We supply castings, mouldings and motors to makers of farm sprayers, and their contractors keep asking for something that treats small, wet or steep fields where a tractor can't go. I want us to build the whole machine: a multirotor drone that sprays crops, 20,000 a year. We have moulding, casting, press, sheet-metal, welding, machining, tube and paint lines and an electronics floor. Our suppliers cover forgings, composites, rubber, hollow plastics, extrusions, springs, gears, bearings and foundry work.

It carries 40 litres (40 kg), puts out 12 litres a minute, and the pilot sets the drop size from the remote in flight. Ready to fly but without liquid it should weigh 50 kg. It should hover full on 12 kW, for at least five minutes on a battery. It has to take the pack our dealers already stock: 14 cells, 52 V, 30 Ah, 352 A, 12 kg, 298 x 102 x 253 mm below its cap, a 30.6 mm guide groove down each end, blade contacts and a sprung latch under one long edge of the cap. Spread out, it stays under 3.5 m both ways. One person folds it by hand, without tools, to 1.3 x 0.9 x 1.0 m for a pickup. If one motor stops with a full tank, it still has to come down under control.

The tank must lift out for rinsing without tools, yet stay put through 3 g bumps and hard landings. The pilot needs to know how much liquid is left, whatever the mix. It flies at night too, so it has to follow the ground and notice obstacles by itself. It gets covered in pesticide and dust and is hosed down every evening. Dealers do the repairs, so keep the number of different spares low.

## Design

**What the loads come to**

- Take-off mass in the brief is 50 + 40 = 90 kg, or 883 N. On four arms that is 221 N each. I size each arm for 450 N, about twice its hover share.
- The full tank with its pumps is about 44 kg. Thrown up at 3 g it pulls 44 x 3 x 9.81 = 1.3 kN.
- The pack's 352 A shared by eight motors is 44 A each.

**Design decisions**

1. **Eight rotors in four coaxial pairs.** A flat ring of eight in a 3.5 m square allows rotors of about 1.02 m, 6.6 m² in all. Four discs of 1.37 m sweep 5.9 m², nearly as much. The ring loses because it has eight arms to fold and lock. Four single rotors lose because one dead motor drops the aircraft. The price of pairs is that each lower rotor works in the upper one's wash.

2. **Arms that fold sideways and stack.** Folding straight down fails: the arms are 738 and 762 mm long, and their hinges stand at 562 and 420 mm. So the front arms swing back and the rear arms forward. The side beams fall 15 degrees toward the nose, which sets the two pairs of hinges at different heights so that the arms lie over each other in holders. The tubes are carbon, 50 x 46 mm. At 450 N the worst section is beside the rear tube's hose slot: 450 x 635 mm = 286 N m, about 110 MPa. The slot's rounded ends raise this locally, so the tube's strength isn't shown yet: it has to be worked out with the supplier's lay-up and proved on a slotted tube.

3. **One lever locks each arm.** A screwed collar takes several turns and can be left half done. An over-centre lever shuts in one movement, 12 degrees past dead centre, and presses the arm on a polyurethane pad. The stud has M5 and M4 threads, so a turn adjusts the link by 0.8 - 0.7 = 0.1 mm. If the 8 mm hinge pin takes the whole moment, 343 N m over a 58 mm barrel gives 5.9 kN an end, or 119 MPa in shear. A proximity switch reports the shut arm.

4. **One motor for all eight places.** The bell's hub holds the shaft one way and a circlip the other, so the motor runs upright or inverted. Torque goes from the bell into the blades' shoulder screws, which stand in both bell and blade adapter; a dowel and four M4 screws join these two. The shaft takes none of it and carries the rotor in two 6805 bearings 46 mm apart.

5. **Moulded folding blades.** At 320,000 a year, glass-filled nylon suits better than laid-up carbon. Each blade swings on an 8 mm shoulder screw between PTFE washers, and spin straightens it.

6. **A frame in four pieces round the tank.** One casting would be about 710 mm long. Two end castings of about 210 mm need much smaller dies. They plug into two extruded 64 x 30 mm beams with stubs milled to 0.15 mm play a side.

7. **The tank sits on scales.** A float only tells when it is empty, so three 50 kg load cells with cones carry the tank. Each takes about a third: 44 x 3 / 3 = 44 kg at 3 g. Under each beam a sprung 8 mm pin stands free in a 13 mm cup, so the cells weigh everything, and the pin bears only after the tank has risen 2 mm. At 650 N a pin bends with 650 x 11.25 / 50.3 = 145 MPa.

8. **Spinning discs for the spray.** Fixed nozzles tie drop size to pressure. An 84 mm disc sets it by speed. One hangs about 250 mm below each rear lower rotor.

9. **Pumps without shaft seals.** Two impeller pumps are driven by magnets through a plastic wall, so no seal wears in pesticide. At 8,000 rpm the 38 mm impeller's rim does 15.9 m/s, and half rho u squared is 1.27 bar.

10. **Sensing.** An all-round radar on the nose and a second one looking down under the tail work in dust and darkness. A stereo camera, a tilting camera, two lamps and two satellite antennas complete the set.

**What each drive needs and has**

| Drive | Needs | Has |
|---|---|---|
| Lift rotor, hover at 90 kg | 8 N m at 1,400 rpm (estimate) | 15 N m rated, 18 peak |
| Spray disc, 6 l/min at 5,400 rpm | 0.1 kg/s x 23.7 m/s x 0.042 m = 0.10 N m | 0.10 rated, 0.12 peak |
| Pump, 6 l/min at 1.2 bar | 12 W, at one third efficiency 0.04 N m | 0.10 N m rated |
| Camera tilt | small | 0.03 N m rated |

**Cables and hoses**

Power, signal and antenna leads run inside the arms, and so does the 10 x 8 mm spray hose beyond the rear hinges. Slack for folding lies in waves in the tube, and sealant or tape at the hinge keeps the pull off the plugs. Each motor controller is potted in a finned case beside the tube. Trunk cables run through the side beams.

**Making it**

- Die-cast A380: end frames, hinge forks, arm roots, levers, motor mounts and bases, leg mounts. Drafted, with stock only on machined faces.
- Extruded or drawn aluminium: beams, controller cases, skids, crossbars.
- Forged 6061: bells and blade adapters.
- Moulded: ASA shells, nylon blades and fittings, polypropylene pump parts. Openings lean so that the mould shuts on itself.
- Rotationally moulded HDPE: the tank, with moulded HDPE fittings spin-welded on.
- Headed stainless: hinge and lever pins.
- Bought: pack, motor windings and magnets, carbon tubes, bearings, load cells, plungers, flow meter, radars, cameras, antennas.

**Putting it together**

1. Join frames and beams; add guides, latch brackets, forks, rails, arm holders and load cells.
2. Fit the tail's lower shell, the landing gear and the boards.
3. Build the arms with their motors on the bench, pin them in and set the locks.
4. Fit the atomizers. Lower in the tank with its pumps and screw in the latches.
5. Wire the controllers and close the pods.
6. Close tail and nose; fit lid, battery and blades.

For service, the battery comes out first, since it covers the hose couplings. The tank then leaves after two latches, one plug and two hose couplings. The atomizer's stalk opens in halves. Before the lower motor comes off, the hose must leave its valve and the spray motor's lead must be drawn out of the spindle.

**Check against the brief**

- 40 litres: met by estimate, 43.8 litres to the brim.
- 12 l/min: to be tested.
- Drop size in flight: to be tested. Full flow already uses the disc motor's rated torque, so finer drops mean less flow; whether the buyer needs them at 12 l/min is still to be asked, and that would take a stronger disc motor.
- 50 kg: missed. The pieces add up to about 54 kg, with some 2.6 kg of wire and hose to add. Castings and motor parts must shed 6.6 kg, plus what the new catches, fuses and baffles weigh; where has to be worked out.
- 12 kW hover: missed by estimate. At 90 kg the shafts take 8 x 8 N m x 147 rad/s = 9.4 kW, about 12 kW from the pack; at 96.6 kg that becomes 12 x (96.6 / 90)^1.5 = 13.3 kW. Coming down to 90 kg only just reaches the limit, so the hover's power has to be measured at that weight.
- Five minutes: to be tested; 1.57 kWh x 0.8 / 13.3 kW gives 5.7 minutes.
- Dealers' pack: met in size, with an opening of about 302 x 108 mm for its 298 x 102 mm and 30 mm rails for its 30.6 mm grooves; the current path at 352 A is to be tested.
- Spread under 3.5 m: met, about 3.13 x 2.81 m.
- Folded size: missed by estimate, about 1,100 x 945 x 840 mm, because the front arms' upper blades stand out too far. They must come in by (945 - 900) / 2 = 22.5 mm a side, laid closer to their tubes; how they then clear the rear arms' blades has to be worked out. Folding by hand: no step needs a tool, and a lever opens with some 55 N at its tip; whether one person can swing the arms and press them into their holders is to be tested.
- One motor out: to be tested. Left to carry the arm's full share, its partner would need about 17 N m at 90 kg, which motor and controller bear only for seconds, and 17 x 96.6 / 90 = 18.2 N m at 96.6 kg, just over their peak of 18. So the flight control shifts 25% of the thrust of this arm and the one diagonally across to the other two. That leaves 17 x 0.75 = 12.8 N m here and asks at most 8 x 1.25 + 12.8 / 6 = 12.1 N m of the other six, which also balance the yaw, against a rating of 15. At 96.6 kg these become 12.8 x 96.6 / 90 = 13.7 and 12.1 x 96.6 / 90 = 13.0 N m, still below it; the controller has to be tested at 13.7.
- Tank out without tools: to be tested. It needs none, but the bushes of the pumps' leads pass the beams with only 1 mm a side. Holding at 3 g and in hard landings: to be tested.
- Liquid left: to be tested.
- Night flight, ground following, obstacles: to be tested.
- Spray and hosing: the motor controllers are potted, and the hood and the power cover have gaskets; to be tested.
- Few spares: met for motors and hinges, one set each for all places. Blades need two hands.
- 20,000 a year: the processes suit it; to be proved on the line.

Weak spots: the lever is each arm's only catch; should it spring open, the aircraft falls, so it needs a second, sprung catch; where this clears the lever, the folding arm and its holder has to be worked out. The blade root has about 30 MPa of alternating stress against some 40 allowed, so it needs fatigue tests; a broken blade can kill, so they must settle the root's thickness and the blade's hours. The lift motors' branches have no fuses of their own; a short can set a lead on fire, so each needs one that bears 90 A for seconds; its rating and its room on the two boards have to be worked out. The tank has no baffles; half full, its surge can upset the aircraft, so it needs some; their shape, and how they get into a moulded tank with an 80 mm mouth, have to be worked out. Rotor circles on one side pass only about 40 mm apart in plan; blades that meet there bring the aircraft down, so how far arms and blades bend toward each other has to be worked out, and the arms set further apart if the gap doesn't cover it.

The model below has none of these changes yet. Catches, fuses, baffles, blade roots, the gap between rotors, the slotted tubes, the descent on seven motors, weight, hover power and folded size hold up its release.

design.py (build123d, millimetres) builds the pieces and their assembly, and ends with product, the parts list, where each made piece names the folder of its shop programs. Its other words: bodies: what moves as one, the first standing still; joins: how the copies of a body hold; joints: a tree, each at 0 in the pose drawn; stops: copies that meet at the end of a range; loops: pins that close a linkage; order: each copy with the way it comes from, and how far; show: about six seconds of the product at work; bends: pressed aside as the other moves; carries: the load of its use; yearly: how many are made in a year; spec: the ratings, loads, sizes and flows of such a product; drives: what moves each axis; tools: tool points with their payload; balances: it walks, flies, swims or balances; harnesses: wires and cables with their ends, holds and runs, cut to length. Part 1 of 5:

FILE: design.py
"""Coaxial eight-rotor crop sprayer with a 40 litre tank. x is the aircraft's right, y forward, z up."""

import math
from collections import namedtuple
from functools import cache

from build123d import *


# ---------------------------------------------------------------- layout

Arm = namedtuple("Arm", "name side front hinge heading rise length hinge_roll pod_roll fold")
FRONT_ARM = dict(front=True, hinge=(210, 348, 420), heading=28.5, rise=6.5, length=762, hinge_roll=8, pod_roll=-8, fold=115.5)
REAR_ARM = dict(front=False, hinge=(203, -258, 562), heading=-38, rise=-2, length=738, hinge_roll=11, pod_roll=5, fold=121.2)
ARMS = [
    Arm("front right", 1, **FRONT_ARM),
    Arm("front left", -1, **FRONT_ARM),
    Arm("rear left", -1, **REAR_ARM),
    Arm("rear right", 1, **REAR_ARM),
]
SIDES = (1, -1)
POD_LEAN = 3  # of the rotor axis toward the body, from square to the tube
TUBE_D, TUBE_BORE = 50, 46
TUBE_SOCKET = TUBE_D + 0.3  # epoxy with 0.15 mm glass beads fills it, and keeps the carbon off the aluminium
GLUE = 0.1  # bond line, on the diameter
BEAM_SLOPE, BEAM_HEIGHT = 15, 495  # the beams fall toward the nose; their centre line at y = 0
DRAFT = 1.5
SHUT_OFF = 3  # the lean of an opening's edge, where cavity and core shut on each other
FINE_PITCH = {16: 1.5}  # ISO 261 fine
PITCH = {2.5: 0.45, 3: 0.5, 4: 0.7, 5: 0.8, 6: 1, **FINE_PITCH}  # ISO 261 coarse
CLEAR = {2.5: 2.9, 3: 3.4, 4: 4.5, 5: 5.5, 6: 6.6}  # ISO 273 medium
X, Y, Z = Vector(1, 0, 0), Vector(0, 1, 0), Vector(0, 0, 1)
HERE, FLIP = Location(), Rot(X=180)
ALONG_X, ALONG_Y = Plane.YZ.location, Rot(X=-90)  # sketches in (y, z) and in (x, -z)


def tan(degrees):
    return math.tan(math.radians(degrees))


def polar(radius, degrees):
    return radius * math.cos(math.radians(degrees)), radius * math.sin(math.radians(degrees))


def point(at, *xyz):
    return (at * Pos(*xyz)).position


def way(at, *xyz):
    return point(at, *xyz) - at.position


def facing(origin, direction):
    """A place whose z points along direction."""
    return Plane(Vector(origin), z_dir=Vector(direction)).location


def sided(side, xyz):
    x, y, z = xyz
    return Vector(side * x, y, z)


def arm_axis(arm):
    return Pos(sided(arm.side, arm.hinge)) * Rot(Z=90 - arm.side * (90 - arm.heading)) * Rot(Y=-arm.rise)


def upturned(arm):
    """The hinge pieces are symmetric about their middle plane: turned over, they serve the other hand."""
    return FLIP if arm.front == (arm.side > 0) else HERE


HINGES = [arm_axis(a) * Rot(X=a.side * a.hinge_roll) * upturned(a) for a in ARMS]  # x along the arm, which folds toward +y
TIPS = [arm_axis(a) * Pos(X=a.length) * Rot(X=a.side * a.pod_roll) for a in ARMS]  # where tube and rotor axes cross
PODS = [tip * Rot(Y=-POD_LEAN) for tip in TIPS]
MOTORS = [pod * turn for pod in PODS for turn in (HERE, FLIP)]  # upper, lower
BEAM = Pos(Z=BEAM_HEIGHT) * Rot(X=-BEAM_SLOPE)

# ---------------------------------------------------------------- features that the pieces share

Drill = namedtuple("Drill", "at along d depth kind", defaults=["through"])  # through, flat, ream, tap or blind tap


def outline(corners, grow=0):
    """A face through corners (x, y) or (x, y, radius), with every edge moved out by grow."""
    spots = [Vector(*c[:2]) for c in corners]
    sense = math.copysign(1, sum(a.cross(b).Z for a, b in zip(spots, spots[1:] + spots[:1])))
    bends = []
    for k, corner in enumerate(corners):
        come, go = (spots[k] - spots[k - 1]).normalized(), (spots[(k + 1) % len(spots)] - spots[k]).normalized()
        spot = spots[k] + (come + go).cross(Z) * (sense * grow / (1 + come.dot(go)))
        if len(corner) > 2:
            radius, half = corner[2] + grow * math.copysign(1, sense * come.cross(go).Z), math.radians(come.get_angle(go)) / 2
            middle = spot + (go - come).normalized() * (radius / math.cos(half) - radius)
            bends.append((spot - come * (radius * math.tan(half)), middle, spot + go * (radius * math.tan(half))))
        else:
            bends.append((spot,))
    edges = []
    for k, bend in enumerate(bends):
        edges.append(Edge.make_line(bends[k - 1][-1], bend[0]))
        if len(bend) > 1:
            edges.append(Edge.make_three_point_arc(*bend))
    return Face(Wire(edges))


def rect(x0, x1, y0, y1, *radius):
    return [(x0, y0, *radius), (x1, y0, *radius), (x1, y1, *radius), (x0, y1, *radius)]


def mirrored(corners):
    """The corners of the right half, followed by those of the left."""
    return [*corners, *[(-x, *rest) for x, *rest in reversed(corners)]]


def feature(solid, at, mode):
    placed = at * solid
    if mode != Mode.PRIVATE:
        add(placed, mode=mode)
    return placed


def prism(corners, z0, z1, draft=0, at=HERE, mode=Mode.ADD, grow=0):
    """Extrudes an outline from z0 to z1; with draft it narrows on the way."""
    foot = Pos(Z=z0) * outline(corners, grow)
    if not draft:
        return feature(Solid.extrude(foot, Z * (z1 - z0)), at, mode)
    head = Pos(Z=z1) * outline(corners, grow - abs(z1 - z0) * tan(draft))
    return feature(Solid.make_loft([foot.outer_wire(), head.outer_wire()], ruled=True), at, mode)


def pocket(corners, floor, mouth, radius, draft=1, at=HERE, mode=Mode.SUBTRACT, grow=0):
    """A moulded pocket with this outline at its mouth, and a radius round its floor."""
    core = prism(corners, mouth, floor, draft, mode=Mode.PRIVATE, grow=grow)
    return feature(core.fillet(radius, core.edges().group_by(Axis.Z)[-(floor > mouth)]), at, mode)


def both_ways(corners, height, draft=DRAFT, at=HERE, mode=Mode.ADD):
    """Extrudes an outline to both sides of the parting plane, with draft."""
    wires = [(Pos(Z=z) * outline(corners, -abs(z) * tan(draft))).outer_wire() for z in (-height, 0, height)]
    return feature(Solid.make_loft(wires, ruled=True), at, mode)


def turned(profile, at=HERE, mode=Mode.ADD):
    """Revolves a profile of (radius, z) or (radius, z, fillet) about z."""
    return feature(Solid.revolve(Plane.XZ * outline(profile), 360, Axis.Z), at, mode)


def post(d, z0, z1, draft=0, at=HERE, mode=Mode.ADD):
    """A round boss or core, d across at z0, which narrows toward z1 by its draft."""
    return turned([(0, z0), (d / 2, z0), (d / 2 - abs(z1 - z0) * tan(draft), z1), (0, z1)], at, mode)


def ring(bore, d, z0, z1, at=HERE, mode=Mode.ADD):
    return turned(rect(bore / 2, d / 2, z0, z1), at, mode)


def tap_drill(hole):
    """Diameter and depth of the drill that goes before a tap."""
    return round(hole.d - PITCH[hole.d], 2), hole.depth + 4 * PITCH[hole.d]


def drilled(holes):
    """Cuts a table of holes; threads are drawn at their major diameter."""
    cutters = []
    for hole in holes:
        floor = [(0, hole.depth)]
        if hole.kind == "blind tap":
            d, depth = tap_drill(hole)
            floor = [(d / 2, hole.depth), (d / 2, depth - 0.3 * d), (0, depth)]
        cutters.append(turned([(0, -0.5), (hole.d / 2, -0.5), (hole.d / 2, hole.depth), *floor], facing(hole.at, hole.along), Mode.PRIVATE))
    add(cutters, mode=Mode.SUBTRACT)


def creases(part, degrees=1):
    """The edges at which two faces meet at more than this angle."""
    sides = {}
    for face in part.faces():
        for edge in face.edges():
            sides.setdefault(edge, []).append(face)
    return [edge for edge, pair in sides.items() if len(pair) == 2 and pair[0].normal_at(edge @ 0.5).get_angle(pair[1].normal_at(edge @ 0.5)) > degrees]


def blend(body, other, radius, mode=Mode.ADD):
    """Adds another body to the one being built, or takes it away, with a fillet where their skins meet."""
    both = (body.fuse(other) if mode == Mode.ADD else body.cut(other)).solid()
    roots = [edge for edge in creases(both) if all(part.shell().distance_to(edge @ 0.5) < 1e-3 for part in (other, body))]
    return feature(both.fillet(radius, roots), HERE, Mode.REPLACE)


def faceted(facets, radius, inset=0):
    """A convex body, symmetric in x, behind facets (point, outward normal), its edges rounded; inset gives the inside of a wall."""
    body = Solid.make_box(2000, 2000, 2000, Plane((-1000, -1000, -500)))
    for spot, normal in facets:
        for side in SIDES if normal[0] else (1,):
            out = sided(side, normal).normalized()
            body = body.split(Plane(sided(side, spot) - out * radius, z_dir=out), keep=Keep.BOTTOM)
    return body.offset_3d([], radius - inset, kind=Kind.ARC)


# ---------------------------------------------------------------- arm hinge and its over-centre lock

# The shut lever stands 12 degrees past dead centre: to open, it must push the link 0.46 further against the pad, with some 55 N at its tip.
PIVOT, LEVER_PIVOT, LINK_PIVOT = (0, 27), (48, -38), (64, -41.5)
LEVER_REACH = 90
PIN_D, LEVER_PIN_D, STUD_D, STUD_TIP_D = 8, 6, 5, 4
FORK_BACK, FORK_FLOOR, FORK_NOSE = -33, -26, 55
FORK_GAP, FORK_HALF, FORK_BOSS = 30, 36, 39  # from the middle plane
FORK_WALL_END, FORK_POCKET, FORK_POCKET_R = 36, -19, 9.5
FORK_PLAN = [(FORK_BACK - 1, -35), (37, -35), (41, -29), (FORK_NOSE, -29, 6), (FORK_NOSE, 37, 10), (FORK_BACK - 1, 37)]
FORK_PANEL = [(14, 31, 4), (49, 31, 6), (49, -16, 4), (28, -16, 4), (14, 4, 4)]
FORK_WALL, PAD_SEAT, PAD_SPAN, PAD_HALF, PAD_T = -29, -31, (38, 50), 9, 3  # the pad is drawn at its free thickness
FORK_KNUCKLE = [(24, PAD_SEAT + 0.6), (55, PAD_SEAT + 0.6, 6), (55, -45, 6.5), (43, -45, 7), (24, -33)]
FORK_CORE = (39.5, -38)  # it thins the knuckle
FORK_RIBS = (-70, -130)  # their bearings from the pivot's boss
FORK_SCREWS = [(y, z) for y in (-19, 26) for z in (-23, 23)]  # M6 of class 10.9: 11 kN of preload against 6.7 kN at full thrust
FORK_PEGS, FORK_PEG_D, FORK_PEG = [(-28, 14), (-28, -14)], 6, 3
CABLE_WAY, CABLE_WAY_D = -2, 34
SENSOR_Y, SENSOR_D, SENSOR_TAIL, SENSOR_TIP = -24, 4, -42.9, -2.9  # it reports the spread arm
KNUCKLE_HALF, LEVER_HALF, GRIP_HALF, GRIP_START = 10, 16, 17.5, 72
SLEEVE_D, SLEEVE_END, TUBE_SEAT, SLEEVE_THROAT = 57, 98, 12, 45
ROOT_RIBS, ROOT_RIB_HALF = (30, 50), FORK_GAP - 0.1
ROOT_PEG, PEG_BOSS = 89, 31  # a screw clocks the tube in each socket while the glue cures
SPACER, BARREL_D = 1, 20
BARREL_HALF, GATE_FLAT = FORK_GAP - SPACER - 0.05, PIVOT[1] + BARREL_D / 2 - 0.2
# The pin bears at the barrel's ends, so the gusset flares out of it there and runs into the first rib
GUSSET_PLAN, GUSSET_HALF = [(6, 20.5), (11, 23.5, 4), (31, 17), (31, 23), (11.5, 28.5, 5), (6, 34)], 28
STOCK = 0.5  # on die-cast faces that are machined
LEVER_PLAN = [(-8, 8, 7), (-8, -8, 6), (14, -17.5, 10), (44, -15.5, 30), (78, -11, 20), (104, -12, 10), (120, -20, 20), (140, -23, 2.5),
              (140, -16, 2.5), (122, -13, 20), (103, -4, 2), (102, 13, 9), (78, 13, 7), (74, 8, 2)]
LEVER_CHANNEL = [(-14, -24), (10, -24), (11, -12.5), (44, -11), (78, -6.5), (102, -6.5), (112, -6.5), (114, 24), (-14, 24)]

FORK_HOLES = [
    *[Drill((*PIVOT, side * FORK_BOSS), -side * Z, PIN_D, FORK_BOSS - FORK_GAP, "ream") for side in SIDES],
    Drill((*LEVER_PIVOT, KNUCKLE_HALF), -Z, LEVER_PIN_D, 2 * KNUCKLE_HALF, "ream"),
    *[Drill((FORK_BACK, y, z), X, CLEAR[6], FORK_FLOOR - FORK_BACK) for y, z in FORK_SCREWS],
    Drill((FORK_BACK, SENSOR_Y, 0), X, SENSOR_D + GLUE, FORK_FLOOR - FORK_BACK),
]
ROOT_HOLES = [Drill((*PIVOT, FORK_GAP), -Z, PIN_D, 2 * FORK_GAP, "ream"), Drill((*LINK_PIVOT, KNUCKLE_HALF), -Z, PIN_D, 2 * KNUCKLE_HALF, "ream")]
ROOT_PEG_HOLES = [Drill((ROOT_PEG, -PEG_BOSS, 0), Y, 5, 8, "tap")]
LEVER_HOLES = [Drill((x, 0, half), -Z, d, 2 * half, "ream") for x, d, half in ((0, LEVER_PIN_D, LEVER_HALF), (LEVER_REACH, PIN_D, GRIP_HALF))]


def fork_room(end):
    """The inside of the fork as cast, out to x = end."""
    half, wall = FORK_GAP - 1.4, -FORK_WALL - 1.1
    with BuildPart() as room:
        prism(rect(-60, 60, -half, half), FORK_FLOOR, end, -0.8, ALONG_X)
        prism(rect(-70, -wall, -50, 50), FORK_FLOOR, FORK_WALL_END, 0.8, ALONG_X, Mode.SUBTRACT)
        post(CABLE_WAY_D, FORK_BACK, FORK_FLOOR, -5, Pos(Y=CABLE_WAY) * ALONG_X)
    return room.part


def cast_hinge_fork():
    with BuildPart() as fork:
        both_ways(FORK_PLAN, FORK_HALF, 1)
        outer = FORK_PLAN[0][1]
        prism([(outer, -FORK_HALF, 8), (60, -FORK_HALF), (60, FORK_HALF), (outer, FORK_HALF, 8)], FORK_BACK, FORK_NOSE + 1, at=ALONG_X, mode=Mode.INTERSECT, grow=0.1)
        add(fork_room(FORK_NOSE + 5), mode=Mode.SUBTRACT)
        both_ways(FORK_KNUCKLE, KNUCKLE_HALF)
        for y, z in FORK_PEGS:
            post(FORK_PEG_D - 0.1, FORK_BACK, FORK_BACK - FORK_PEG, 2, Pos(0, y, z) * ALONG_X)
        for side in SIDES:
            post(4.9, side * KNUCKLE_HALF, side * 1, 1.5, Pos(*LEVER_PIVOT), Mode.SUBTRACT)
            post(4, side * KNUCKLE_HALF, side * 1.5, 2, Pos(*FORK_CORE), Mode.SUBTRACT)
            post(18, side * FORK_HALF, side * FORK_BOSS, 5, Pos(*PIVOT))
            for bearing in FORK_RIBS:
                prism(rect(6, 25, -1.6, 1.6, 1.2), side * FORK_HALF, side * (FORK_HALF + 1.5), 10, Pos(*PIVOT) * Rot(Z=bearing))
            post(7.2, side * FORK_BOSS, side * 25, 1.5, Pos(*PIVOT), Mode.SUBTRACT)
            prism(FORK_PANEL, side * FORK_HALF, side * (FORK_HALF - 1.2), 10, mode=Mode.SUBTRACT)
    return fork.part


def make_hinge_fork():
    with BuildPart() as fork:
        add(cast_hinge_fork())
        prism(rect(FORK_POCKET, 80, -FORK_GAP, FORK_GAP, FORK_POCKET_R), FORK_WALL, 50, at=ALONG_Y, mode=Mode.SUBTRACT)  # cheeks and wall
        prism(rect(FORK_WALL_END, 80, -KNUCKLE_HALF - 2, KNUCKLE_HALF + 2), PAD_SEAT, 50, at=ALONG_Y, mode=Mode.SUBTRACT)
        drilled(FORK_HOLES)
    return fork.part


def make_latch_pad():
    with BuildPart() as pad:
        prism(rect(*PAD_SPAN, PAD_SEAT, PAD_SEAT + PAD_T), -PAD_HALF, PAD_HALF)
    return pad.part


def socket_core(throat, seat, mouth):
    """The core that leaves a tube socket with its cable way, from the throat to well outside the mouth."""
    r, out = TUBE_SOCKET / 2 - 1.2, math.copysign(1, mouth - throat)
    end = mouth + out * 30
    return turned([(0, throat), (SLEEVE_THROAT / 2 - 0.4, throat), (SLEEVE_THROAT / 2, seat + out * STOCK), (r, seat + out * STOCK),
                   (r + abs(end - seat) * tan(0.65), end), (0, end)], ALONG_X, Mode.PRIVATE)


def root_core():
    return socket_core(-4, TUBE_SEAT, SLEEVE_END)


def link_slot(end):
    return prism(rect(50, 90, -3, 3), -32.5, end, -2, ALONG_Y, Mode.PRIVATE)


def cast_arm_root():
    with BuildPart() as root:
        post(SLEEVE_D, -5, SLEEVE_END + 5, at=ALONG_X)
        both_ways(rect(-2, SLEEVE_END, -40, 40), 40, mode=Mode.INTERSECT)
        both_ways(rect(56.5, 63, -29.5, 29.5, 2), 35)  # collar
        post(82, -5, SLEEVE_END + 5, at=ALONG_X, mode=Mode.INTERSECT)  # its corners
        for x in ROOT_RIBS:
            both_ways(rect(x - 3, x + 3, -22, 22, 2), ROOT_RIB_HALF + STOCK)  # these bear on the cheeks
        for side in SIDES:
            post(BARREL_D, 0, side * (FORK_GAP - SPACER + STOCK), DRAFT, Pos(*PIVOT))
        both_ways(GUSSET_PLAN, GUSSET_HALF)
        both_ways([(57, -24), (56.5, LINK_PIVOT[1] - 7.5, 7), (71, LINK_PIVOT[1] - 7.5, 7), (82, -24)], KNUCKLE_HALF)
        both_ways(rect(PAD_SPAN[0] - 1, 58, -SLEEVE_D / 2 - 0.1, -25), KNUCKLE_HALF)  # it presses on the pad
        post(11, -24, -PEG_BOSS, 3, Pos(X=ROOT_PEG) * ALONG_Y)
        add(link_slot(-60), mode=Mode.SUBTRACT)
        add(root_core(), mode=Mode.SUBTRACT)
        for side in SIDES:
            post(7.2, side * FORK_GAP, side * 2, 1.5, Pos(*PIVOT), Mode.SUBTRACT)
    return root.part


def make_arm_root():
    with BuildPart() as root:
        add(cast_arm_root())
        r = TUBE_SOCKET / 2
        turned([(0, TUBE_SEAT), (r, TUBE_SEAT), (r, SLEEVE_END - 1.2), (r + 1.2, SLEEVE_END), (0, SLEEVE_END)], ALONG_X, Mode.SUBTRACT)
        for side in SIDES:
            prism(rect(-10, FORK_NOSE, -30, 30), side * ROOT_RIB_HALF, side * 40, mode=Mode.SUBTRACT)
            prism(rect(-10, 10, 10, 40), side * BARREL_HALF, side * 40, mode=Mode.SUBTRACT)
        split(bisect_by=Plane.XZ.offset(-GATE_FLAT))
        drilled(ROOT_HOLES + ROOT_PEG_HOLES)
    return root.part


def lever_channel():
    with BuildPart() as channel:
        prism(rect(-30, 130, -KNUCKLE_HALF, KNUCKLE_HALF), -25, 70, -1, ALONG_Y)
        prism([*LEVER_CHANNEL[:-2], (114, 70), (-14, 70)], -20, 20, mode=Mode.INTERSECT)
        for side in SIDES:  # ribs carry the long pin close to the stud
            prism(rect(LEVER_REACH - 6.5, LEVER_REACH + 6.5, side * 3.1, side * 20, 1), -8, 6.5, DRAFT, ALONG_Y, Mode.SUBTRACT)
    return channel.part


def cast_lock_lever():
    with BuildPart() as lever:
        both_ways(LEVER_PLAN, GRIP_HALF)
        for side in SIDES:
            prism(rect(-20, GRIP_START, -40, 40), side * LEVER_HALF, side * GRIP_HALF, -20, mode=Mode.SUBTRACT)
        add(lever_channel(), mode=Mode.SUBTRACT)
        for side in SIDES:
            post(7.3, side * GRIP_HALF, side * 2, 1, Pos(X=LEVER_REACH), Mode.SUBTRACT)
        split(bisect_by=Plane.YZ.offset(139.6), keep=Keep.BOTTOM)  # where the gate is trimmed
    return lever.part


def make_lock_lever():
    with BuildPart() as lever:
        add(cast_lock_lever())
        drilled(LEVER_HOLES)
    return lever.part


RUN = 0.05  # running clearance of the pins, off the shaft
PIN_R, LEVER_PIN_R = (PIN_D - RUN) / 2, (LEVER_PIN_D - RUN) / 2
HINGE_PIN_TIP, HINGE_PIN_SHOULDER, HINGE_PIN_TOP, HINGE_PIN_FLATS = -FORK_BOSS - 8.5, 2 - FORK_BOSS, FORK_BOSS + 3.5, 14
HINGE_PIN_THREAD = (6, HINGE_PIN_TIP, HINGE_PIN_SHOULDER - 1)  # the pin is solid through both cheeks
HINGE_PIN_KEY, LEVER_PIN_KEY, PIN_KEY_DEPTH = 4, 3, 2.5
LEVER_PIN = [(0, -20), (LEVER_PIN_R - 0.5, -20), (LEVER_PIN_R, -19.5), (LEVER_PIN_R, LEVER_HALF), (5.2, LEVER_HALF), (5.2, LEVER_HALF + 2),
             (4.4, LEVER_HALF + 2.8), (0, LEVER_HALF + 2.8)]
CLIP_GROOVE = (5, -LEVER_HALF - 0.95, -LEVER_HALF - 0.2)  # DIN 6799 5: diameter, from, to
LONG_PIN_HOLES, SHORT_PIN_HOLES = ([Drill((PIN_R, 0, 0), -X, d, PIN_D, "tap")] for d in (STUD_D, STUD_TIP_D))
STUD_LENGTH, STUD_THREAD, STUD_KEY, STUD_KEY_DEPTH = 82, 12, 2.5, 2
STUD_THREADS = [(STUD_D, 0, -STUD_THREAD), (STUD_TIP_D, -STUD_LENGTH, STUD_THREAD - STUD_LENGTH)]  # M5 against M4: a turn sets the link by 0.1


def cross_pin_profile(half):
    return [(0, -half), (PIN_R - 0.5, -half), (PIN_R, 0.5 - half), (PIN_R, half - 0.5), (PIN_R - 0.5, half), (0, half)]


def hinge_pin_blank():
    """Its profile before the head is trimmed and the thread rolled."""
    tip, head = round((6 - 0.65 * PITCH[6]) / 2, 2), HINGE_PIN_FLATS / 2 + 0.8
    return [(0, HINGE_PIN_TIP), (tip, HINGE_PIN_TIP), (tip, HINGE_PIN_SHOULDER), (PIN_R, HINGE_PIN_SHOULDER + 1), (PIN_R, FORK_BOSS), (head, FORK_BOSS),
            (head, HINGE_PIN_TOP - 1), (head - 1, HINGE_PIN_TOP), (0, HINGE_PIN_TOP)]


def make_hinge_pin():
    with BuildPart() as pin:
        turned(hinge_pin_blank())
        prism(hexagon(HINGE_PIN_FLATS), HINGE_PIN_TIP, HINGE_PIN_TOP, mode=Mode.INTERSECT)
        prism(hexagon(HINGE_PIN_KEY), HINGE_PIN_TOP - PIN_KEY_DEPTH, HINGE_PIN_TOP, mode=Mode.SUBTRACT)
        post(*HINGE_PIN_THREAD)
    return pin.part


def make_lever_pin():
    with BuildPart() as pin:
        turned(LEVER_PIN)
        ring(CLIP_GROOVE[0], 8, *CLIP_GROOVE[1:], mode=Mode.SUBTRACT)
        prism(hexagon(LEVER_PIN_KEY), LEVER_PIN[-1][1] - PIN_KEY_DEPTH, LEVER_PIN[-1][1], mode=Mode.SUBTRACT)
    return pin.part


def cross_pin(half, holes):
    with BuildPart() as pin:
        turned(cross_pin_profile(half))
        drilled(holes)
    return pin.part


def make_long_latch_pin():
    return cross_pin(LEVER_HALF, LONG_PIN_HOLES)


def make_short_latch_pin():
    return cross_pin(KNUCKLE_HALF, SHORT_PIN_HOLES)


def stud_blank():
    """The latch stud's profile before its threads are rolled; the shank passes through the M5 thread."""
    head, tip = (round((d - 0.65 * PITCH[d]) / 2, 2) for d in (STUD_D, STUD_TIP_D))
    neck, r = STUD_THREAD + 1, STUD_TIP_D / 2
    return [(0, -STUD_LENGTH), (tip, -STUD_LENGTH), (tip, neck - STUD_LENGTH), (r, neck + 1 - STUD_LENGTH), (r, -neck - 1), (head, -neck), (head, 0), (0, 0)]


def make_latch_stud():
    with BuildPart() as stud:
        turned(stud_blank())
        for d, start, end in STUD_THREADS:
            post(d, start, end)
        prism(hexagon(STUD_KEY), -STUD_KEY_DEPTH, 0, mode=Mode.SUBTRACT)
    return stud.part


def make_arm_sensor():
    with BuildPart() as sensor:
        post(SENSOR_D, SENSOR_TAIL, SENSOR_TIP)
    return sensor.part


# ---------------------------------------------------------------- motor; z is measured from the middle of the pod

MOTOR_FACE, FOOT_TOP, TOWER_TOP = 36, 42, 95
MOTOR_FEET = [(-26, 56), (-26, -56), (44, 44), (44, -44)]
BEARING_BORE, BEARING_D, BEARING_W = 25, 37, 7  # 6805, in N7 seats on a k5 shaft
BEARING_SEAT = BEARING_D - 0.02
BEARINGS_AT = (42, TOWER_TOP - BEARING_W)
STATOR_D, STATOR_STACK, STATOR_FOOT, STATOR_BORE = 100, 33, 57, 44
STATOR_SLOTS, MAGNETS, END_TURNS = 36, 42, 5
BELL_D, YOKE_BORE, YOKE_FOOT = 112, 107, 55
BELL_RIM, BELL_UNDER, BELL_STEP, BELL_TOP, BELL_PAD = 96, 98, 100, 102, 110
BELL_PAD_PLAN = [(49, -10, 9), (49, 10, 9), (28, 10, 6), (0, 30, 23), (-28, 10, 6), (-49, 10, 9), (-49, -10, 9), (-28, -10, 6), (0, -30, 23), (28, -10, 6)]
SHAFT_BORE, SHAFT_FOOT, SHAFT_FLANGE, SHAFT_FLANGE_T, PRESS = 21, 38, 29, 2, 0.05
SHAFT_SEAT, SHAFT_STEP, SHAFT_PILOT = 26, 96.5, 3  # the journals pass the bell's bore untouched; the pilot centres the blade adapter
CIRCLIP_GROOVE, CIRCLIP_SLOT, CIRCLIP_T = 23.9, 1.3, 1.2  # DIN 471 25 x 1.2
SHAFT_GROOVES = [(CIRCLIP_GROOVE, BEARINGS_AT[0]), (BEARING_BORE - 0.4, SHAFT_STEP), (SHAFT_SEAT - 0.4, BELL_PAD - SHAFT_FLANGE_T)]  # circlip; grinding reliefs
COVER_D, COVER_UNDER, COVER_SEAT, COVER_TOP, COVER_VANES = 135, 106.5, 106.7, 108.5, 18
COVER_SCREWS = [(x, y) for x in (33, -33) for y in (33, -33)]
ADAPTER_EAR, ADAPTER_TOP, ADAPTER_BOSS, ADAPTER_BORE, ADAPTER_SEAT, ADAPTER_DISH = 124, 132, 46, 24, 120, 129
PILOT_D = ADAPTER_BORE - 0.03
ADAPTER_PLAN = [(51, -13, 12), (51, 13, 12), (27, 13, 6), (0, 32, 25), (-27, 13, 6), (-51, 13, 12), (-51, -13, 12), (-27, -13, 6), (0, -32, 25), (27, -13, 6)]
ADAPTER_SCREWS = [polar(17.5, 45 + 90 * k) for k in range(4)]
DOWEL_AT, DOWEL_D, DOWEL_LENGTH = (0, 18.5), 4, 10  # it clocks the adapter on the bell
ADAPTER_PLAY = 0.03  # dowel and blade bolts are bought to size: their holes are reamed over, so that any adapter fits any bell
BLADE_PIVOT, BLADE_PLANE, BLADE_EYE, BLADE_ROOT_HALF = 38, 117, 28, 6
BOLT_SHOULDER, BOLT_FOOT = 20, 108  # ISO 7379 8 x 20, M6
FORGE_STOCK, FORGE_DRAFT = 1, 4

BASE_HOLES = [Drill((x, y, MOTOR_FACE), Z, CLEAR[5], FOOT_TOP - MOTOR_FACE) for x, y in MOTOR_FEET]
BELL_HOLES = [
    Drill((0, 0, BELL_PAD), -Z, SHAFT_FLANGE + 0.5, SHAFT_FLANGE_T, "flat"),
    *[Drill((x, y * side, BELL_TOP), -Z, 17, BELL_TOP - BELL_UNDER) for x, y in (polar(39.5, turn) for turn in (61, 90, 119)) for side in SIDES],  # cooling air
    *[Drill((side * BLADE_PIVOT, 0, BELL_PAD), -Z, PIN_D, BELL_PAD - BOLT_FOOT, "flat") for side in SIDES],
    *[Drill((side * BLADE_PIVOT, 0, BELL_PAD), -Z, 6, BELL_PAD - BELL_UNDER, "tap") for side in SIDES],
    *[Drill((x, y, BELL_PAD), -Z, 4, BELL_PAD - BELL_UNDER, "tap") for x, y in ADAPTER_SCREWS],
    Drill((*DOWEL_AT, BELL_PAD), -Z, DOWEL_D, BELL_PAD - BELL_UNDER, "ream"),
    *[Drill((x, y, BELL_TOP), -Z, 3, BELL_TOP - BELL_UNDER, "tap") for x, y in COVER_SCREWS],
]
ADAPTER_HOLES = [
    Drill((0, 0, ADAPTER_TOP), -Z, ADAPTER_BORE, ADAPTER_TOP - BELL_PAD),
    Drill((*DOWEL_AT, ADAPTER_TOP), -Z, DOWEL_D + ADAPTER_PLAY, ADAPTER_TOP - BELL_PAD, "ream"),
    *[Drill((side * BLADE_PIVOT, 0, ADAPTER_TOP), -Z, 14, ADAPTER_TOP - BOLT_FOOT - BOLT_SHOULDER, "flat") for side in SIDES],
    *[Drill((side * BLADE_PIVOT, 0, ADAPTER_TOP), -Z, PIN_D + ADAPTER_PLAY, ADAPTER_TOP - ADAPTER_EAR, "ream") for side in SIDES],
    *[Drill((x, y, ADAPTER_TOP), -Z, 7.5, ADAPTER_TOP - ADAPTER_SEAT, "flat") for x, y in ADAPTER_SCREWS],
    *[Drill((x, y, ADAPTER_TOP), -Z, CLEAR[4], ADAPTER_TOP - BELL_PAD) for x, y in ADAPTER_SCREWS],
]
TOWER_WAIST = 66  # where the die's two cores meet


def cast_motor_base():
    face, top, seat = MOTOR_FACE - STOCK, TOWER_TOP + STOCK, STATOR_BORE / 2
    with BuildPart() as base:
        turned([(0, face), (30, face), (29.8, 40, 1), (25, 40, 2), (24.6, STATOR_FOOT + STOCK), (seat + 0.9, STATOR_FOOT + STOCK), (seat + 0.3, top), (0, top)])
        for x, y in MOTOR_FEET:
            reach, toward = math.hypot(x, y), Rot(Z=math.degrees(math.atan2(y, x)))
            prism([(20, -10), (reach + 7, -6.5, 6), (reach + 7, 6.5, 6), (20, 10)], face, FOOT_TOP, 2, toward)
            prism(rect(20, reach - 10, -2, 2, 1.5), FOOT_TOP, FOOT_TOP + 6, 3, toward)
        turned([(0, face), (18, face), (17.3, TOWER_WAIST), (18, top), (0, top)], mode=Mode.SUBTRACT)
    return base.part


def make_motor_base():
    r, lead = BEARING_SEAT / 2, 0.4
    with BuildPart() as base:
        add(cast_motor_base())
        post(160, MOTOR_FACE, TOWER_TOP, mode=Mode.INTERSECT)
        seat = (STATOR_BORE - GLUE) / 2
        turned([(seat, STATOR_FOOT), (30, STATOR_FOOT), (30, TOWER_TOP), (seat - lead, TOWER_TOP), (seat, TOWER_TOP - lead)], mode=Mode.SUBTRACT)
        for mouth, floor, inward in ((MOTOR_FACE, BEARINGS_AT[0] + BEARING_W, lead), (TOWER_TOP, BEARINGS_AT[1], -lead)):
            turned([(0, mouth), (r + lead, mouth), (r, mouth + inward), (r, floor), (0, floor)], mode=Mode.SUBTRACT)
        drilled(BASE_HOLES)
    return base.part


def make_stator():
    top = STATOR_FOOT + STATOR_STACK
    with BuildPart() as stator:
        with BuildSketch(Plane.XY.offset(STATOR_FOOT)):
            Circle(STATOR_D / 2)
            Circle(STATOR_BORE / 2, mode=Mode.SUBTRACT)
            with PolarLocations(STATOR_D / 2, STATOR_SLOTS):
                Rectangle(3, 2, mode=Mode.SUBTRACT)
            with PolarLocations(30, 12):
                Circle(6, mode=Mode.SUBTRACT)
        extrude(amount=STATOR_STACK)
        turned(rect(38, 48, STATOR_FOOT - END_TURNS, top + END_TURNS, 3))
    return stator.part


def make_magnet_rotor():
    with BuildPart() as rotor:
        ring(YOKE_BORE, BELL_D, YOKE_FOOT, BELL_STEP)
        with BuildSketch(Plane.XY.offset(STATOR_FOOT)):
            with PolarLocations(STATOR_D / 2 + 0.5, MAGNETS):
                Rectangle(3.5, 6.5, align=(Align.MIN, Align.CENTER))
        extrude(amount=STATOR_STACK)
    return rotor.part


def forged_bell():
    r = BELL_D / 2 + FORGE_STOCK
    with BuildPart() as bell:
        turned([(0, TOWER_TOP - FORGE_STOCK), (14.4, TOWER_TOP - FORGE_STOCK), (15, BELL_UNDER), (50, BELL_UNDER, 1.5), (50.5, BELL_RIM, 1),
                (r + 0.5, BELL_RIM), (r, BELL_TOP, 0.8), (0, BELL_TOP)])
        prism(BELL_PAD_PLAN, BELL_TOP, BELL_PAD + FORGE_STOCK, FORGE_DRAFT)
    return bell.part


def make_bell():
    with BuildPart() as bell:
        add(forged_bell())
        post(BELL_D, TOWER_TOP, BELL_PAD, mode=Mode.INTERSECT)
        ring(YOKE_BORE - GLUE, BELL_D + 4, BELL_RIM - 1, BELL_STEP, mode=Mode.SUBTRACT)
        post(SHAFT_SEAT - PRESS, TOWER_TOP, BELL_PAD, mode=Mode.SUBTRACT)
        drilled(BELL_HOLES)
    return bell.part


def make_motor_shaft():
    r, seat, pilot = BEARING_BORE / 2, SHAFT_SEAT / 2, PILOT_D / 2
    under, top = BELL_PAD - SHAFT_FLANGE_T, BELL_PAD + SHAFT_PILOT
    with BuildPart() as shaft:
        turned([(SHAFT_BORE / 2, SHAFT_FOOT), (r - 0.5, SHAFT_FOOT), (r, SHAFT_FOOT + 0.5), (r, SHAFT_STEP), (seat, SHAFT_STEP + 1), (seat, under), (SHAFT_FLANGE / 2, under),
                (SHAFT_FLANGE / 2, BELL_PAD), (pilot, BELL_PAD), (pilot, top - 0.5), (pilot - 0.5, top), (SHAFT_BORE / 2, top)])
        for d, end in SHAFT_GROOVES:
            ring(d, 30, end - CIRCLIP_SLOT, end, mode=Mode.SUBTRACT)
    return shaft.part


def make_circlip():
    inner = CIRCLIP_GROOVE / 2
    with BuildPart() as clip:
        with BuildSketch():
            with Locations((0, 0.6)):
                Circle(inner + 2.4)
            with Locations((0, -inner)):
                Rectangle(12, 7)
                Rectangle(4.2, 10, mode=Mode.SUBTRACT)
            Circle(inner, mode=Mode.SUBTRACT)
            with Locations((4.1, -13.4), (-4.1, -13.4)):
                Circle(1, mode=Mode.SUBTRACT)
        extrude(amount=CIRCLIP_T)
    return clip.part


def make_motor_cover():
    with BuildPart() as cover:
        turned([(0, COVER_UNDER), (COVER_D / 2, COVER_UNDER), (COVER_D / 2 - 0.2, COVER_TOP, 1), (0, COVER_TOP)])
        with PolarLocations(0, COVER_VANES):  # they pump air through the windings
            prism(rect(52, COVER_D / 2 - 1, -0.7, 0.7), COVER_UNDER, BELL_TOP, 2)
        for spot in COVER_SCREWS:
            post(9, COVER_UNDER, BELL_TOP, 2, Pos(*spot))
            post(6.2, COVER_SEAT, COVER_TOP, -2, Pos(*spot), Mode.SUBTRACT)
            post(CLEAR[3], BELL_TOP, COVER_TOP, at=Pos(*spot), mode=Mode.SUBTRACT)
        prism(BELL_PAD_PLAN, BELL_TOP, COVER_TOP, mode=Mode.SUBTRACT, grow=0.3)
    return cover.part


def forged_blade_adapter():
    with BuildPart() as adapter:
        prism(ADAPTER_PLAN, ADAPTER_EAR - FORGE_STOCK, ADAPTER_TOP, FORGE_DRAFT)
        fillet(adapter.edges().group_by(Axis.Z)[-1], 2)
        post(ADAPTER_BOSS, ADAPTER_EAR - FORGE_STOCK, BELL_PAD - FORGE_STOCK, 3)
        post(ADAPTER_BOSS - 3, ADAPTER_DISH, ADAPTER_TOP, -15, mode=Mode.SUBTRACT)
    return adapter.part


def make_blade_adapter():
    with BuildPart() as adapter:
        add(forged_blade_adapter())
        split(bisect_by=Plane.XY.offset(BELL_PAD))
        ring(ADAPTER_BOSS + 0.4, 120, BELL_PAD, ADAPTER_EAR, mode=Mode.SUBTRACT)
        drilled(ADAPTER_HOLES)
    return adapter.part


def make_hub_cap():
    eight = [(*polar(15.5, 22.5 + 45 * k), 5) for k in range(8)]
    r = ADAPTER_BORE / 2 + 0.2
    with BuildPart() as cap:
        prism(eight, 0, 8, 6)
        fillet(cap.edges().group_by(Axis.Z)[-1], 2)
        turned([(0, 0), (r, 0), (r, -3), (r - 0.1, -8), (r - 0.7, -9), (0, -9)])
        post(2 * r - 3.6, -9, 6, 1, mode=Mode.SUBTRACT)
    return cap.part


# ---------------------------------------------------------------- blade

# distance from the pivot, chord, thickness, pitch angle, rise
BLADE = [(7, 23, 11, 0, 0), (18, 29, 11, 0, 0), (32, 33, 9.6, 4, 0), (50, 39, 7.6, 10, 0.4), (70, 54, 6.3, 14, 0.9), (95, 71, 6, 18, 1.5),
         (120, 84, 6, 19, 2.2), (150, 93, 6, 18.3, 3), (185, 96, 6, 17, 4), (220, 94.5, 6, 15.6, 5.2), (260, 90.5, 6, 14.2, 6.5),
         (300, 86, 6, 13, 7.8), (340, 81, 6, 12.1, 9.2), (380, 76, 6, 11.3, 10.6), (420, 71, 6, 10.5, 12), (460, 65.5, 5.7, 9.8, 13.4),
         (500, 60, 5.2, 9.1, 14.8), (540, 55, 4.6, 8.5, 16.2), (580, 50, 3.9, 7.9, 17.6), (615, 45.5, 3.3, 7.4, 18.8), (635, 42, 3, 7.2, 19.5), (648, 38, 2.8, 7, 20)]
# Share of the thickness along the chord. The mass lies forward: the blade would diverge in torsion only at 2750 rpm
FOIL = {0: 0, 0.03: 0.8, 0.1: 0.98, 0.25: 0.99, 0.45: 0.7, 0.65: 0.14, 0.85: 0.03, 1: 0}
BLADE_EDGE, BLADE_CAMBER, BLADE_HEEL = 0.9, 0.04, -13.8
SHANK_END = 40  # the eye runs on at its full depth and tapers into the neck
# Grooves along the load core eye and neck out from below
GROOVE_W, GROOVE_PITCH, GROOVE_START = 2.4, 8, 6.8
GROOVE_FLOOR = (0.35, 0.35, 0.25, 0.05, -0.4, -1.3)  # its depth in the first sections, as for blade_section
BLADE_SWING = 104  # until the blade lies on the motor's cover


def blade_section(row, hand, depth):
    """Points from the leading to the trailing edge: on the back at depth 1, on the face at -1, on the camber line at 0."""
    x, chord, thickness, pitch, rise = row
    wing = min(x / 120, 1) if pitch else 0
    points = []
    for t, foil in FOIL.items():
        full = wing * foil + (1 - wing) * 2 * math.sqrt(t * (1 - t))
        z = wing * BLADE_CAMBER * chord * 4 * t * (1 - t) + depth * (BLADE_EDGE + (thickness - BLADE_EDGE) * full) / 2
        ahead, up = polar((0.5 - 0.12 * wing - t) * chord, pitch)
        points.append(Vector(x, hand * ahead, rise + up + z))
    return points


def chordwise(points):
    return Edge.make_spline(points, parameters=list(range(len(points))))


def root_grooves(hand):
    """One runs round the pivot and out along both sides of the neck, one between these."""
    rows, half, r = BLADE[:len(GROOVE_FLOOR)], BLADE_ROOT_HALF, GROOVE_W / 2
    floors = [blade_section(row, hand, depth) for row, depth in zip(rows, GROOVE_FLOOR)]
    floors.insert(0, [spot + X * (BLADE_HEEL - spot.X) for spot in floors[0]])
    sections = []
    for floor in floors:
        corners = [floor[-1], *[(spot.X, spot.Y, -4 * half) for spot in (floor[-1], floor[0])], floor[0]]
        sections.append(Wire([chordwise(floor), *Wire.make_polygon(corners, close=False).edges()]))
    end = rows[-1][0]
    loop = [(-GROOVE_PITCH, -GROOVE_PITCH, GROOVE_PITCH - 0.1), (end, -GROOVE_PITCH), (end, GROOVE_PITCH), (-GROOVE_PITCH, GROOVE_PITCH, GROOVE_PITCH - 0.1)]
    with BuildPart() as grooves:
        prism(loop, -half, half, 1, grow=r)
        prism(loop, -half, half, -1, mode=Mode.SUBTRACT, grow=-r)
        prism(rect(GROOVE_START, end - 3, -r, r, r - 0.1), -half, half, 1)
        add(Solid.make_loft(sections), mode=Mode.INTERSECT)
    return grooves.part


def blade(hand):
    """Along x, lifting toward +z; hand 1 turns counter-clockwise."""
    sections = []
    for row in BLADE:
        back, face = blade_section(row, hand, 1), blade_section(row, hand, -1)
        sections.append(Wire([chordwise(back), Edge.make_line(back[-1], face[-1]), chordwise(face[::-1]), Edge.make_line(face[0], back[0])]))
    r, half = BLADE_EYE / 2, BLADE_ROOT_HALF
    with BuildPart() as wing:
        prism(mirrored([(r - 0.8, -half, 1.2), (r - 0.5, 0), (r - 0.8, half, 1.2)]), 0, SHANK_END, at=ALONG_X)
        prism([(0, -half), (r, -half, 10), (SHANK_END, -0.5), (SHANK_END, 0.5), (r, half, 10), (0, half)], -r, r, at=ALONG_Y, mode=Mode.INTERSECT)
        add(Solid.make_loft(sections))
        turned([(0, -half), (r - 0.3, -half, 0.8), (r, 0.1), (r - 0.3, half, 0.8), (0, half)])
        split(bisect_by=Plane.YZ.offset(BLADE_HEEL))
        post(PIN_D + 0.2, -half, half, mode=Mode.SUBTRACT)
        add(root_grooves(hand), mode=Mode.SUBTRACT)
    return wing.part


def make_ccw_blade():
    return blade(1)


def make_cw_blade():
    return blade(-1)


# ---------------------------------------------------------------- pod; x runs outward along the tube

LEAN = Rot(Y=-POD_LEAN)  # the motors' frame in the mount's
SOCKET_MOUTH, SOCKET_SEAT, SOCKET_END = -95, -30, -23
PEG_X, BOX_PEG_X = -52, -120
SPINDLE_D, SPINDLE_WALL, SPINDLE_TOP, SPINDLE_END, SPINDLE_PEG = 18, 1.5, -16, -186, -150
SPINDLE_KEY, SHEATH_SCREW = (0, -12.6, -26), (0, -12.5, -168)  # a set screw clocks the spindle; a screw, set at 0.2 N m, holds the antenna's light sheath
SHELL_SCREWS, SHELL_SEAT = [(-38, 29), (-38, -29)], 56
MOUNT_CUP = [(0, 1.5), (21.5, 1.5), (20.5, -17, 4), (12.8, -17, 1.5), (12.3, -33), (0, -33)]
MOUNT_CUP_ROOM = [(0, 2), (18.5, 2), (17.5, -14, 3), (8, -14), (7.6, -33), (0, -33)]
MOUNT_RING, MOUNT_RING_HALF = [(-28, -56, 6), (46, -45, 6), (46, 45, 6), (-28, 56, 6)], 16
MOUNT_RIB = [(-25, 23.5), (44, 31), (44, 34.6), (-25, 27.1)]  # one each side carries the rotors' nodding moment into the socket
MOUNT_FEET = {side: [Drill(point(LEAN, x, y, side * MOTOR_FACE), way(LEAN, 0, 0, -side), 5, 12, "blind tap") for x, y in MOTOR_FEET] for side in SIDES}
SPINDLE_SEAT = Drill(point(LEAN, 0, 0, -34), way(LEAN, 0, 0, 1), SPINDLE_D, 21)
MOUNT_HOLES = [
    *[Drill((PEG_X, 0, side * PEG_BOSS), -side * Z, 5, 8, "tap") for side in SIDES],
    *[Drill(point(LEAN, x, side * SHELL_SEAT, z), -side * Y, 3, 7, "tap") for x, z in SHELL_SCREWS for side in SIDES],
    Drill(point(LEAN, *SPINDLE_KEY), Y, 4, 4, "tap"),
]
POD_R, POD_WALL = 77, 2.2
POD_LIPS = [(0, 73.5), (80, 57.5), (80, -59), (0, -75)]  # two flat cones blunt the shell's edges round the bells
POD_PROFILE = [(59, 65), (POD_R, 38, 8), (POD_R, -12, 60), (73.5, -42, 25), (59, -67)]  # the motors draw their air through the 3 mm gaps round their bells
POD_BEAD = 34.5
BOX_END, BOX_HALF_W, BOX_HALF_H, BOX_CHAMFER, BOX_WALL = -172, 64, 31, 20, 2.2
BOX_PLAN = [(-30, -BOX_HALF_W), (-30, BOX_HALF_W), (BOX_END + BOX_CHAMFER, BOX_HALF_W, 5), (BOX_END, BOX_HALF_W - BOX_CHAMFER, 5),
            (BOX_END, BOX_CHAMFER - BOX_HALF_W, 5), (BOX_END + BOX_CHAMFER, -BOX_HALF_W, 5)]
LENS_AT = Pos(BOX_END + BOX_CHAMFER / 2, BOX_HALF_W - BOX_CHAMFER / 2) * Rot(Z=45) * ALONG_Y
LENS_HALF_W, LENS_HALF_H = 7, 17
CASE_HALF, CASE_BACK, CASE_FIN_TIP = BOX_HALF_H - BOX_WALL, (51, 53.5), 60.5
CASE_PORTS, CASE_PORT_Y = (-145, -71), 56
CASE_LAND, CASE_FINS, CASE_FIN_PITCH = (-114, -86), 12, 5
FIN_VENTS, TOP_VENTS = (-78, -83, -88, -93, -98, -128, -133, -138), (-94, -102, -110)
# The controller is potted in its heat sink; only its terminals, signal socket, lamp and the capacitors' cans stand out
ESC_SIZE, ESC_X, ESC_Y, PCB_T = (84, 55), -111, 48, 1.6
ESC_AT = Pos(ESC_X, ESC_Y) * Rot(X=90)  # parts toward the tube
ESC_SUPPLY, ESC_PHASES, ESC_TERMINAL = [(-14, 6.6), (-14, -6.6)], [(33.5, 18 * row) for row in (1, 0, -1)], 10
ESC_CANS, ESC_CAN_D = [(x, side * 20) for x in (-35, -24, -13) for side in SIDES], 10
ESC_SIGNAL, ESC_LAMP, ESC_TERMINAL_H = (-26.5, 0), (-36.5, 8.5), 6.3
HEAT_GAP, POTTING_TOP = 0.3, 41.5
ESC_BURIED = [  # the room of the parts that the potting buries, as blocks: plan, from, to
    (rect(-7, 27, -26.8, 26.8), PCB_T, PCB_T + 2.8),
    *[(rect(-41, -7, *sorted((side * 13, side * 27))), PCB_T, PCB_T + 2) for side in SIDES],
    (rect(-39.5, -26, -13, -4.5), PCB_T, PCB_T + 4.6),
    (rect(-41, -3.5, -26, 26), -2.2, 0),
]
WIRE_SLOT, HOSE_SLOT = (-146, 44, 20), (128, 50, 14)  # middle, length, width


def mount_core():
    return socket_core(SOCKET_END + 1, SOCKET_SEAT, SOCKET_MOUTH)


def pillar_pockets(side):
    """They thin the pillars between the two motors."""
    return [prism(rect(x - 11, x + 11, -22, 22, 2), y + side * 2.5, side * 70, -1.5, ALONG_Y, Mode.PRIVATE) for x, y in MOTOR_FEET if y * side > 0]

def cast_motor_mount():
    with BuildPart() as mount:
        post(SLEEVE_D, SOCKET_MOUTH - 5, 0, at=ALONG_X)
        both_ways(rect(SOCKET_MOUTH, SOCKET_END, -40, 40), 40, mode=Mode.INTERSECT)
        both_ways(MOUNT_RING, MOUNT_RING_HALF)
        for side in SIDES:
            prism([(SOCKET_END + 0.5, -51, 3), (42, -41.5, 3), (42, 41.5, 3), (SOCKET_END + 0.5, 51, 3)], side * 1.5, side * 17, -2, mode=Mode.SUBTRACT)
            both_ways(rect(-44, -25, side * 50, side * (SHELL_SEAT + 0.25), 2), 42, 0.65)  # for the shells' screws
            post(12, side * 20, side * PEG_BOSS, 3, Pos(X=PEG_X))
        for side in SIDES:
            both_ways([(x, side * y) for x, y in MOUNT_RIB], MOUNT_RING_HALF)
            for hole in MOUNT_FEET[side]:
                post(12.5, 0, side * 42, 1, Pos(hole.at.X, hole.at.Y))
                post(3.2, side * 2, -side * 11, 1.5, Pos(hole.at), Mode.SUBTRACT)
        post(240, -MOTOR_FACE - STOCK, MOTOR_FACE + STOCK, at=LEAN, mode=Mode.INTERSECT)
        turned(MOUNT_CUP)
        turned(MOUNT_CUP_ROOM, mode=Mode.SUBTRACT)
        add([mount_core(), *pillar_pockets(1), *pillar_pockets(-1)], mode=Mode.SUBTRACT)
    return mount.part


def make_motor_mount():
    r = TUBE_SOCKET / 2
    with BuildPart() as mount:
        add(cast_motor_mount())
        post(240, -MOTOR_FACE, MOTOR_FACE, at=LEAN, mode=Mode.INTERSECT)
        turned([(0, SOCKET_SEAT), (r, SOCKET_SEAT), (r, SOCKET_MOUTH + 1.2), (r + 1.2, SOCKET_MOUTH), (0, SOCKET_MOUTH)], ALONG_X, Mode.SUBTRACT)
        drilled([*MOUNT_FEET[1], *MOUNT_FEET[-1], SPINDLE_SEAT._replace(d=SPINDLE_D + GLUE), *MOUNT_HOLES])
    return mount.part


def arm_tube(front):
    length = (FRONT_ARM if front else REAR_ARM)["length"]
    with BuildPart() as tube:
        ring(TUBE_BORE, TUBE_D, TUBE_SEAT - length, SOCKET_SEAT, ALONG_X)
        for tip, hinge in ((tip, hinge) for tip, hinge, arm in zip(TIPS, HINGES, ARMS) if arm.front == front):  # a hole for each hand's root
            post(5.1, 0, -TUBE_D, at=tip.inverse() * hinge * Pos(X=ROOT_PEG) * ALONG_Y, mode=Mode.SUBTRACT)
        for d, x in ((5.1, PEG_X), (4.1, BOX_PEG_X)):
            post(d, -TUBE_D, TUBE_D, at=Pos(X=x), mode=Mode.SUBTRACT)
        with BuildSketch(Plane.XZ):
            with Locations((WIRE_SLOT[0], 0)):
                SlotOverall(*WIRE_SLOT[1:])
        extrude(amount=TUBE_D, both=True, mode=Mode.SUBTRACT)
        if not front:
            with BuildSketch():
                with Locations((HOSE_SLOT[0] - length, 0)):
                    SlotOverall(*HOSE_SLOT[1:])
            extrude(amount=-TUBE_D, mode=Mode.SUBTRACT)
    return tube.part


def make_slot_edging():
    x, length, width = WIRE_SLOT
    with BuildPart() as edging:  # it keeps the wires off the cut carbon
        with BuildSketch(Plane.XZ):
            with Locations((x, 0)):
                SlotOverall(length, width)
                SlotOverall(length - 1.6, width - 1.6, mode=Mode.SUBTRACT)
        extrude(amount=-TUBE_D)
        ring(TUBE_BORE - 1, TUBE_D + 1, x - length, x + length, Rot(X=180) * ALONG_X, Mode.INTERSECT)
    return edging.part


def make_front_tube():
    return arm_tube(True)


def make_rear_tube():
    return arm_tube(False)


SPINDLE_HOLES = [
    Drill((0, SPINDLE_D / 2, SPINDLE_PEG), -Y, 5, SPINDLE_D),
    *[Drill((0, -SPINDLE_D / 2, spot[2]), Y, d, SPINDLE_WALL + 0.5, kind) for spot, d, kind in ((SPINDLE_KEY, 4.1, "through"), (SHEATH_SCREW, 3, "tap"))],
]


def make_spindle():
    with BuildPart() as spindle:
        ring(SPINDLE_D - 2 * SPINDLE_WALL, SPINDLE_D, SPINDLE_END, SPINDLE_TOP)
        drilled(SPINDLE_HOLES)
    return spindle.part


def pod_body(inset, mode=Mode.PRIVATE):
    flank = outline([(-10, POD_PROFILE[0][1] + 93), *POD_PROFILE[1:-1], (-10, POD_PROFILE[-1][1] - 105)], -inset)
    half = flank & outline(rect(0, 100, -80, 80))
    return feature(Solid.revolve(Plane.XZ * half.face(), 360, Axis.Z), Rot(Z=-90), mode)


def pod_well(spot, inset, mode=Mode.PRIVATE):
    """The well in which a shell's screw sits."""
    return post(10.4 - 2 * inset, SHELL_SEAT + inset, 80, -1.5, Pos(spot[0], 0, spot[1]) * ALONG_Y, mode)


def pod_openings():
    """For the two motors, and for the socket with the motor leads."""
    return [post(2 * POD_PROFILE[0][0], -81, 81, mode=Mode.PRIVATE), prism(rect(-85, -45, -BOX_HALF_H, BOX_HALF_H), -1, 52, SHUT_OFF, Rot(Y=POD_LEAN) * ALONG_Y, Mode.PRIVATE)]


@cache
def make_left_pod_shell():
    with BuildPart() as room:
        pod_body(POD_WALL, Mode.ADD)
        for spot in SHELL_SCREWS:
            pod_well(spot, 0, Mode.SUBTRACT)
    with BuildPart() as shell:
        pod_body(0, Mode.ADD)
        turned([(POD_R - 1, POD_BEAD - 2.5), (POD_R + 0.7, POD_BEAD, 0.8), (POD_R - 1, POD_BEAD + 2.5)], Rot(Z=-90))
        add(room.part, mode=Mode.SUBTRACT)
        split(bisect_by=Plane.ZX)
        add(pod_openings(), mode=Mode.SUBTRACT)
        turned(POD_LIPS, Rot(Z=-90), Mode.INTERSECT)
        for x, z in SHELL_SCREWS:
            pod_well((x, z), 1.8, Mode.SUBTRACT)
            post(CLEAR[3], 50, 70, at=Pos(x, 0, z) * ALONG_Y, mode=Mode.SUBTRACT)
    return shell.part


def make_right_pod_shell():
    with BuildPart() as shell:
        mirror(make_left_pod_shell(), Plane.XZ)
    return shell.part


def pod_clearance():
    return post(2 * POD_R + 3, 0, BOX_HALF_H, -3, mode=Mode.PRIVATE)


def box_openings():
    """For the tube and the two lenses."""
    corners = [Pos(LENS_AT.position.X, side * LENS_AT.position.Y) * Rot(Z=side * 45) for side in SIDES]
    windows = [prism(rect(-LENS_HALF_W - 0.5, LENS_HALF_W + 0.5, -6, 6), 0, LENS_HALF_H, DRAFT, at, Mode.PRIVATE) for at in corners]
    return [post(TUBE_D, BOX_END - 1, BOX_END + 5, at=ALONG_X, mode=Mode.PRIVATE), *windows]


def fin_vents():
    """The downwash passes through them, outside the heat sinks' walls."""
    return [prism(rect(x - 1.4, x + 1.4, side * (CASE_BACK[1] + 0.5), side * 70), BOX_HALF_H, 7, 0.6, mode=Mode.PRIVATE) for x in FIN_VENTS for side in SIDES]


def make_controller_cover():
    with BuildPart() as cover:
        prism(BOX_PLAN, 0, BOX_HALF_H, DRAFT)
        fillet(cover.edges().group_by(Axis.Z)[-1], 2.5)
        pocket(BOX_PLAN, CASE_HALF, 0, BOX_WALL / 4, DRAFT, grow=-BOX_WALL)
        add([pod_clearance(), *box_openings()], mode=Mode.SUBTRACT)
        post(4, CASE_HALF, TUBE_BORE / 2 - 0.5, 0.6, Pos(X=BOX_PEG_X))  # keys the box to the tube
        for side in SIDES:
            for x in CASE_PORTS:
                post(3.2, CASE_HALF, BOX_HALF_H, at=Pos(x, side * CASE_PORT_Y), mode=Mode.SUBTRACT)
        add(fin_vents(), mode=Mode.SUBTRACT)
        with BuildSketch(Plane.XY.offset(CASE_HALF)):
            with Locations(*[(x, side * 20) for x in TOP_VENTS for side in SIDES]):
                SlotOverall(18, 3, rotation=90)
        extrude(amount=BOX_WALL, mode=Mode.SUBTRACT)
    return cover.part


def make_lamp_lens():
    w, h, back = LENS_HALF_W + 2, LENS_HALF_H + 2, -3.8
    seat = -BOX_WALL - h * tan(DRAFT)  # its flange follows the draft of both covers
    with BuildPart() as lens:
        prism([(-h, back), (h, back), (h, seat), (0, -BOX_WALL), (-h, seat)], -w, w, at=ALONG_X)
        prism(rect(-LENS_HALF_W, LENS_HALF_W, -LENS_HALF_H, LENS_HALF_H, 1), seat, -0.3, 1)
    return lens.part


def case_section():
    half = ESC_SIZE[0] / 2
    with BuildSketch() as section:
        add(outline(rect(ESC_X - half - 2, ESC_X + half + 2, *CASE_BACK)))
        add(outline(rect(*CASE_LAND, ESC_Y + HEAT_GAP, CASE_BACK[1] - 1, 0.5)))
        for side in SIDES:  # walls that hold the board and the potting
            add(outline(rect(*sorted((ESC_X + side * (half - 1), ESC_X + side * (half + 2))), POTTING_TOP - 0.5, CASE_BACK[1] - 1, 0.5)))
        add(outline(rect(ESC_X - half - 0.15, ESC_X + half + 0.15, ESC_Y - PCB_T - 0.1, ESC_Y + 0.1)), mode=Mode.SUBTRACT)
        with Locations((sum(CASE_PORTS) / 2, CASE_FIN_TIP)), GridLocations(CASE_FIN_PITCH, 0, CASE_FINS, 1):
            RectangleRounded(1.5, 8.5, 0.6, align=(Align.CENTER, Align.MAX))
        with Locations(*[(x, CASE_PORT_Y) for x in CASE_PORTS]):
            Circle(3.4)
            Circle(1.2, mode=Mode.SUBTRACT)
            Rectangle(1.3, 4, align=(Align.CENTER, Align.MIN), mode=Mode.SUBTRACT)
    return section.face()


def make_controller_case():
    with BuildPart() as case:
        extrude(case_section(), CASE_HALF, both=True)
    return case.part


def make_controller_terminal():
    half = ESC_TERMINAL / 2
    with BuildPart() as terminal:
        prism(rect(-half, half, -half, half, 0.5), 0, ESC_TERMINAL_H)
        post(4, 0, ESC_TERMINAL_H, mode=Mode.SUBTRACT)
    return terminal.part
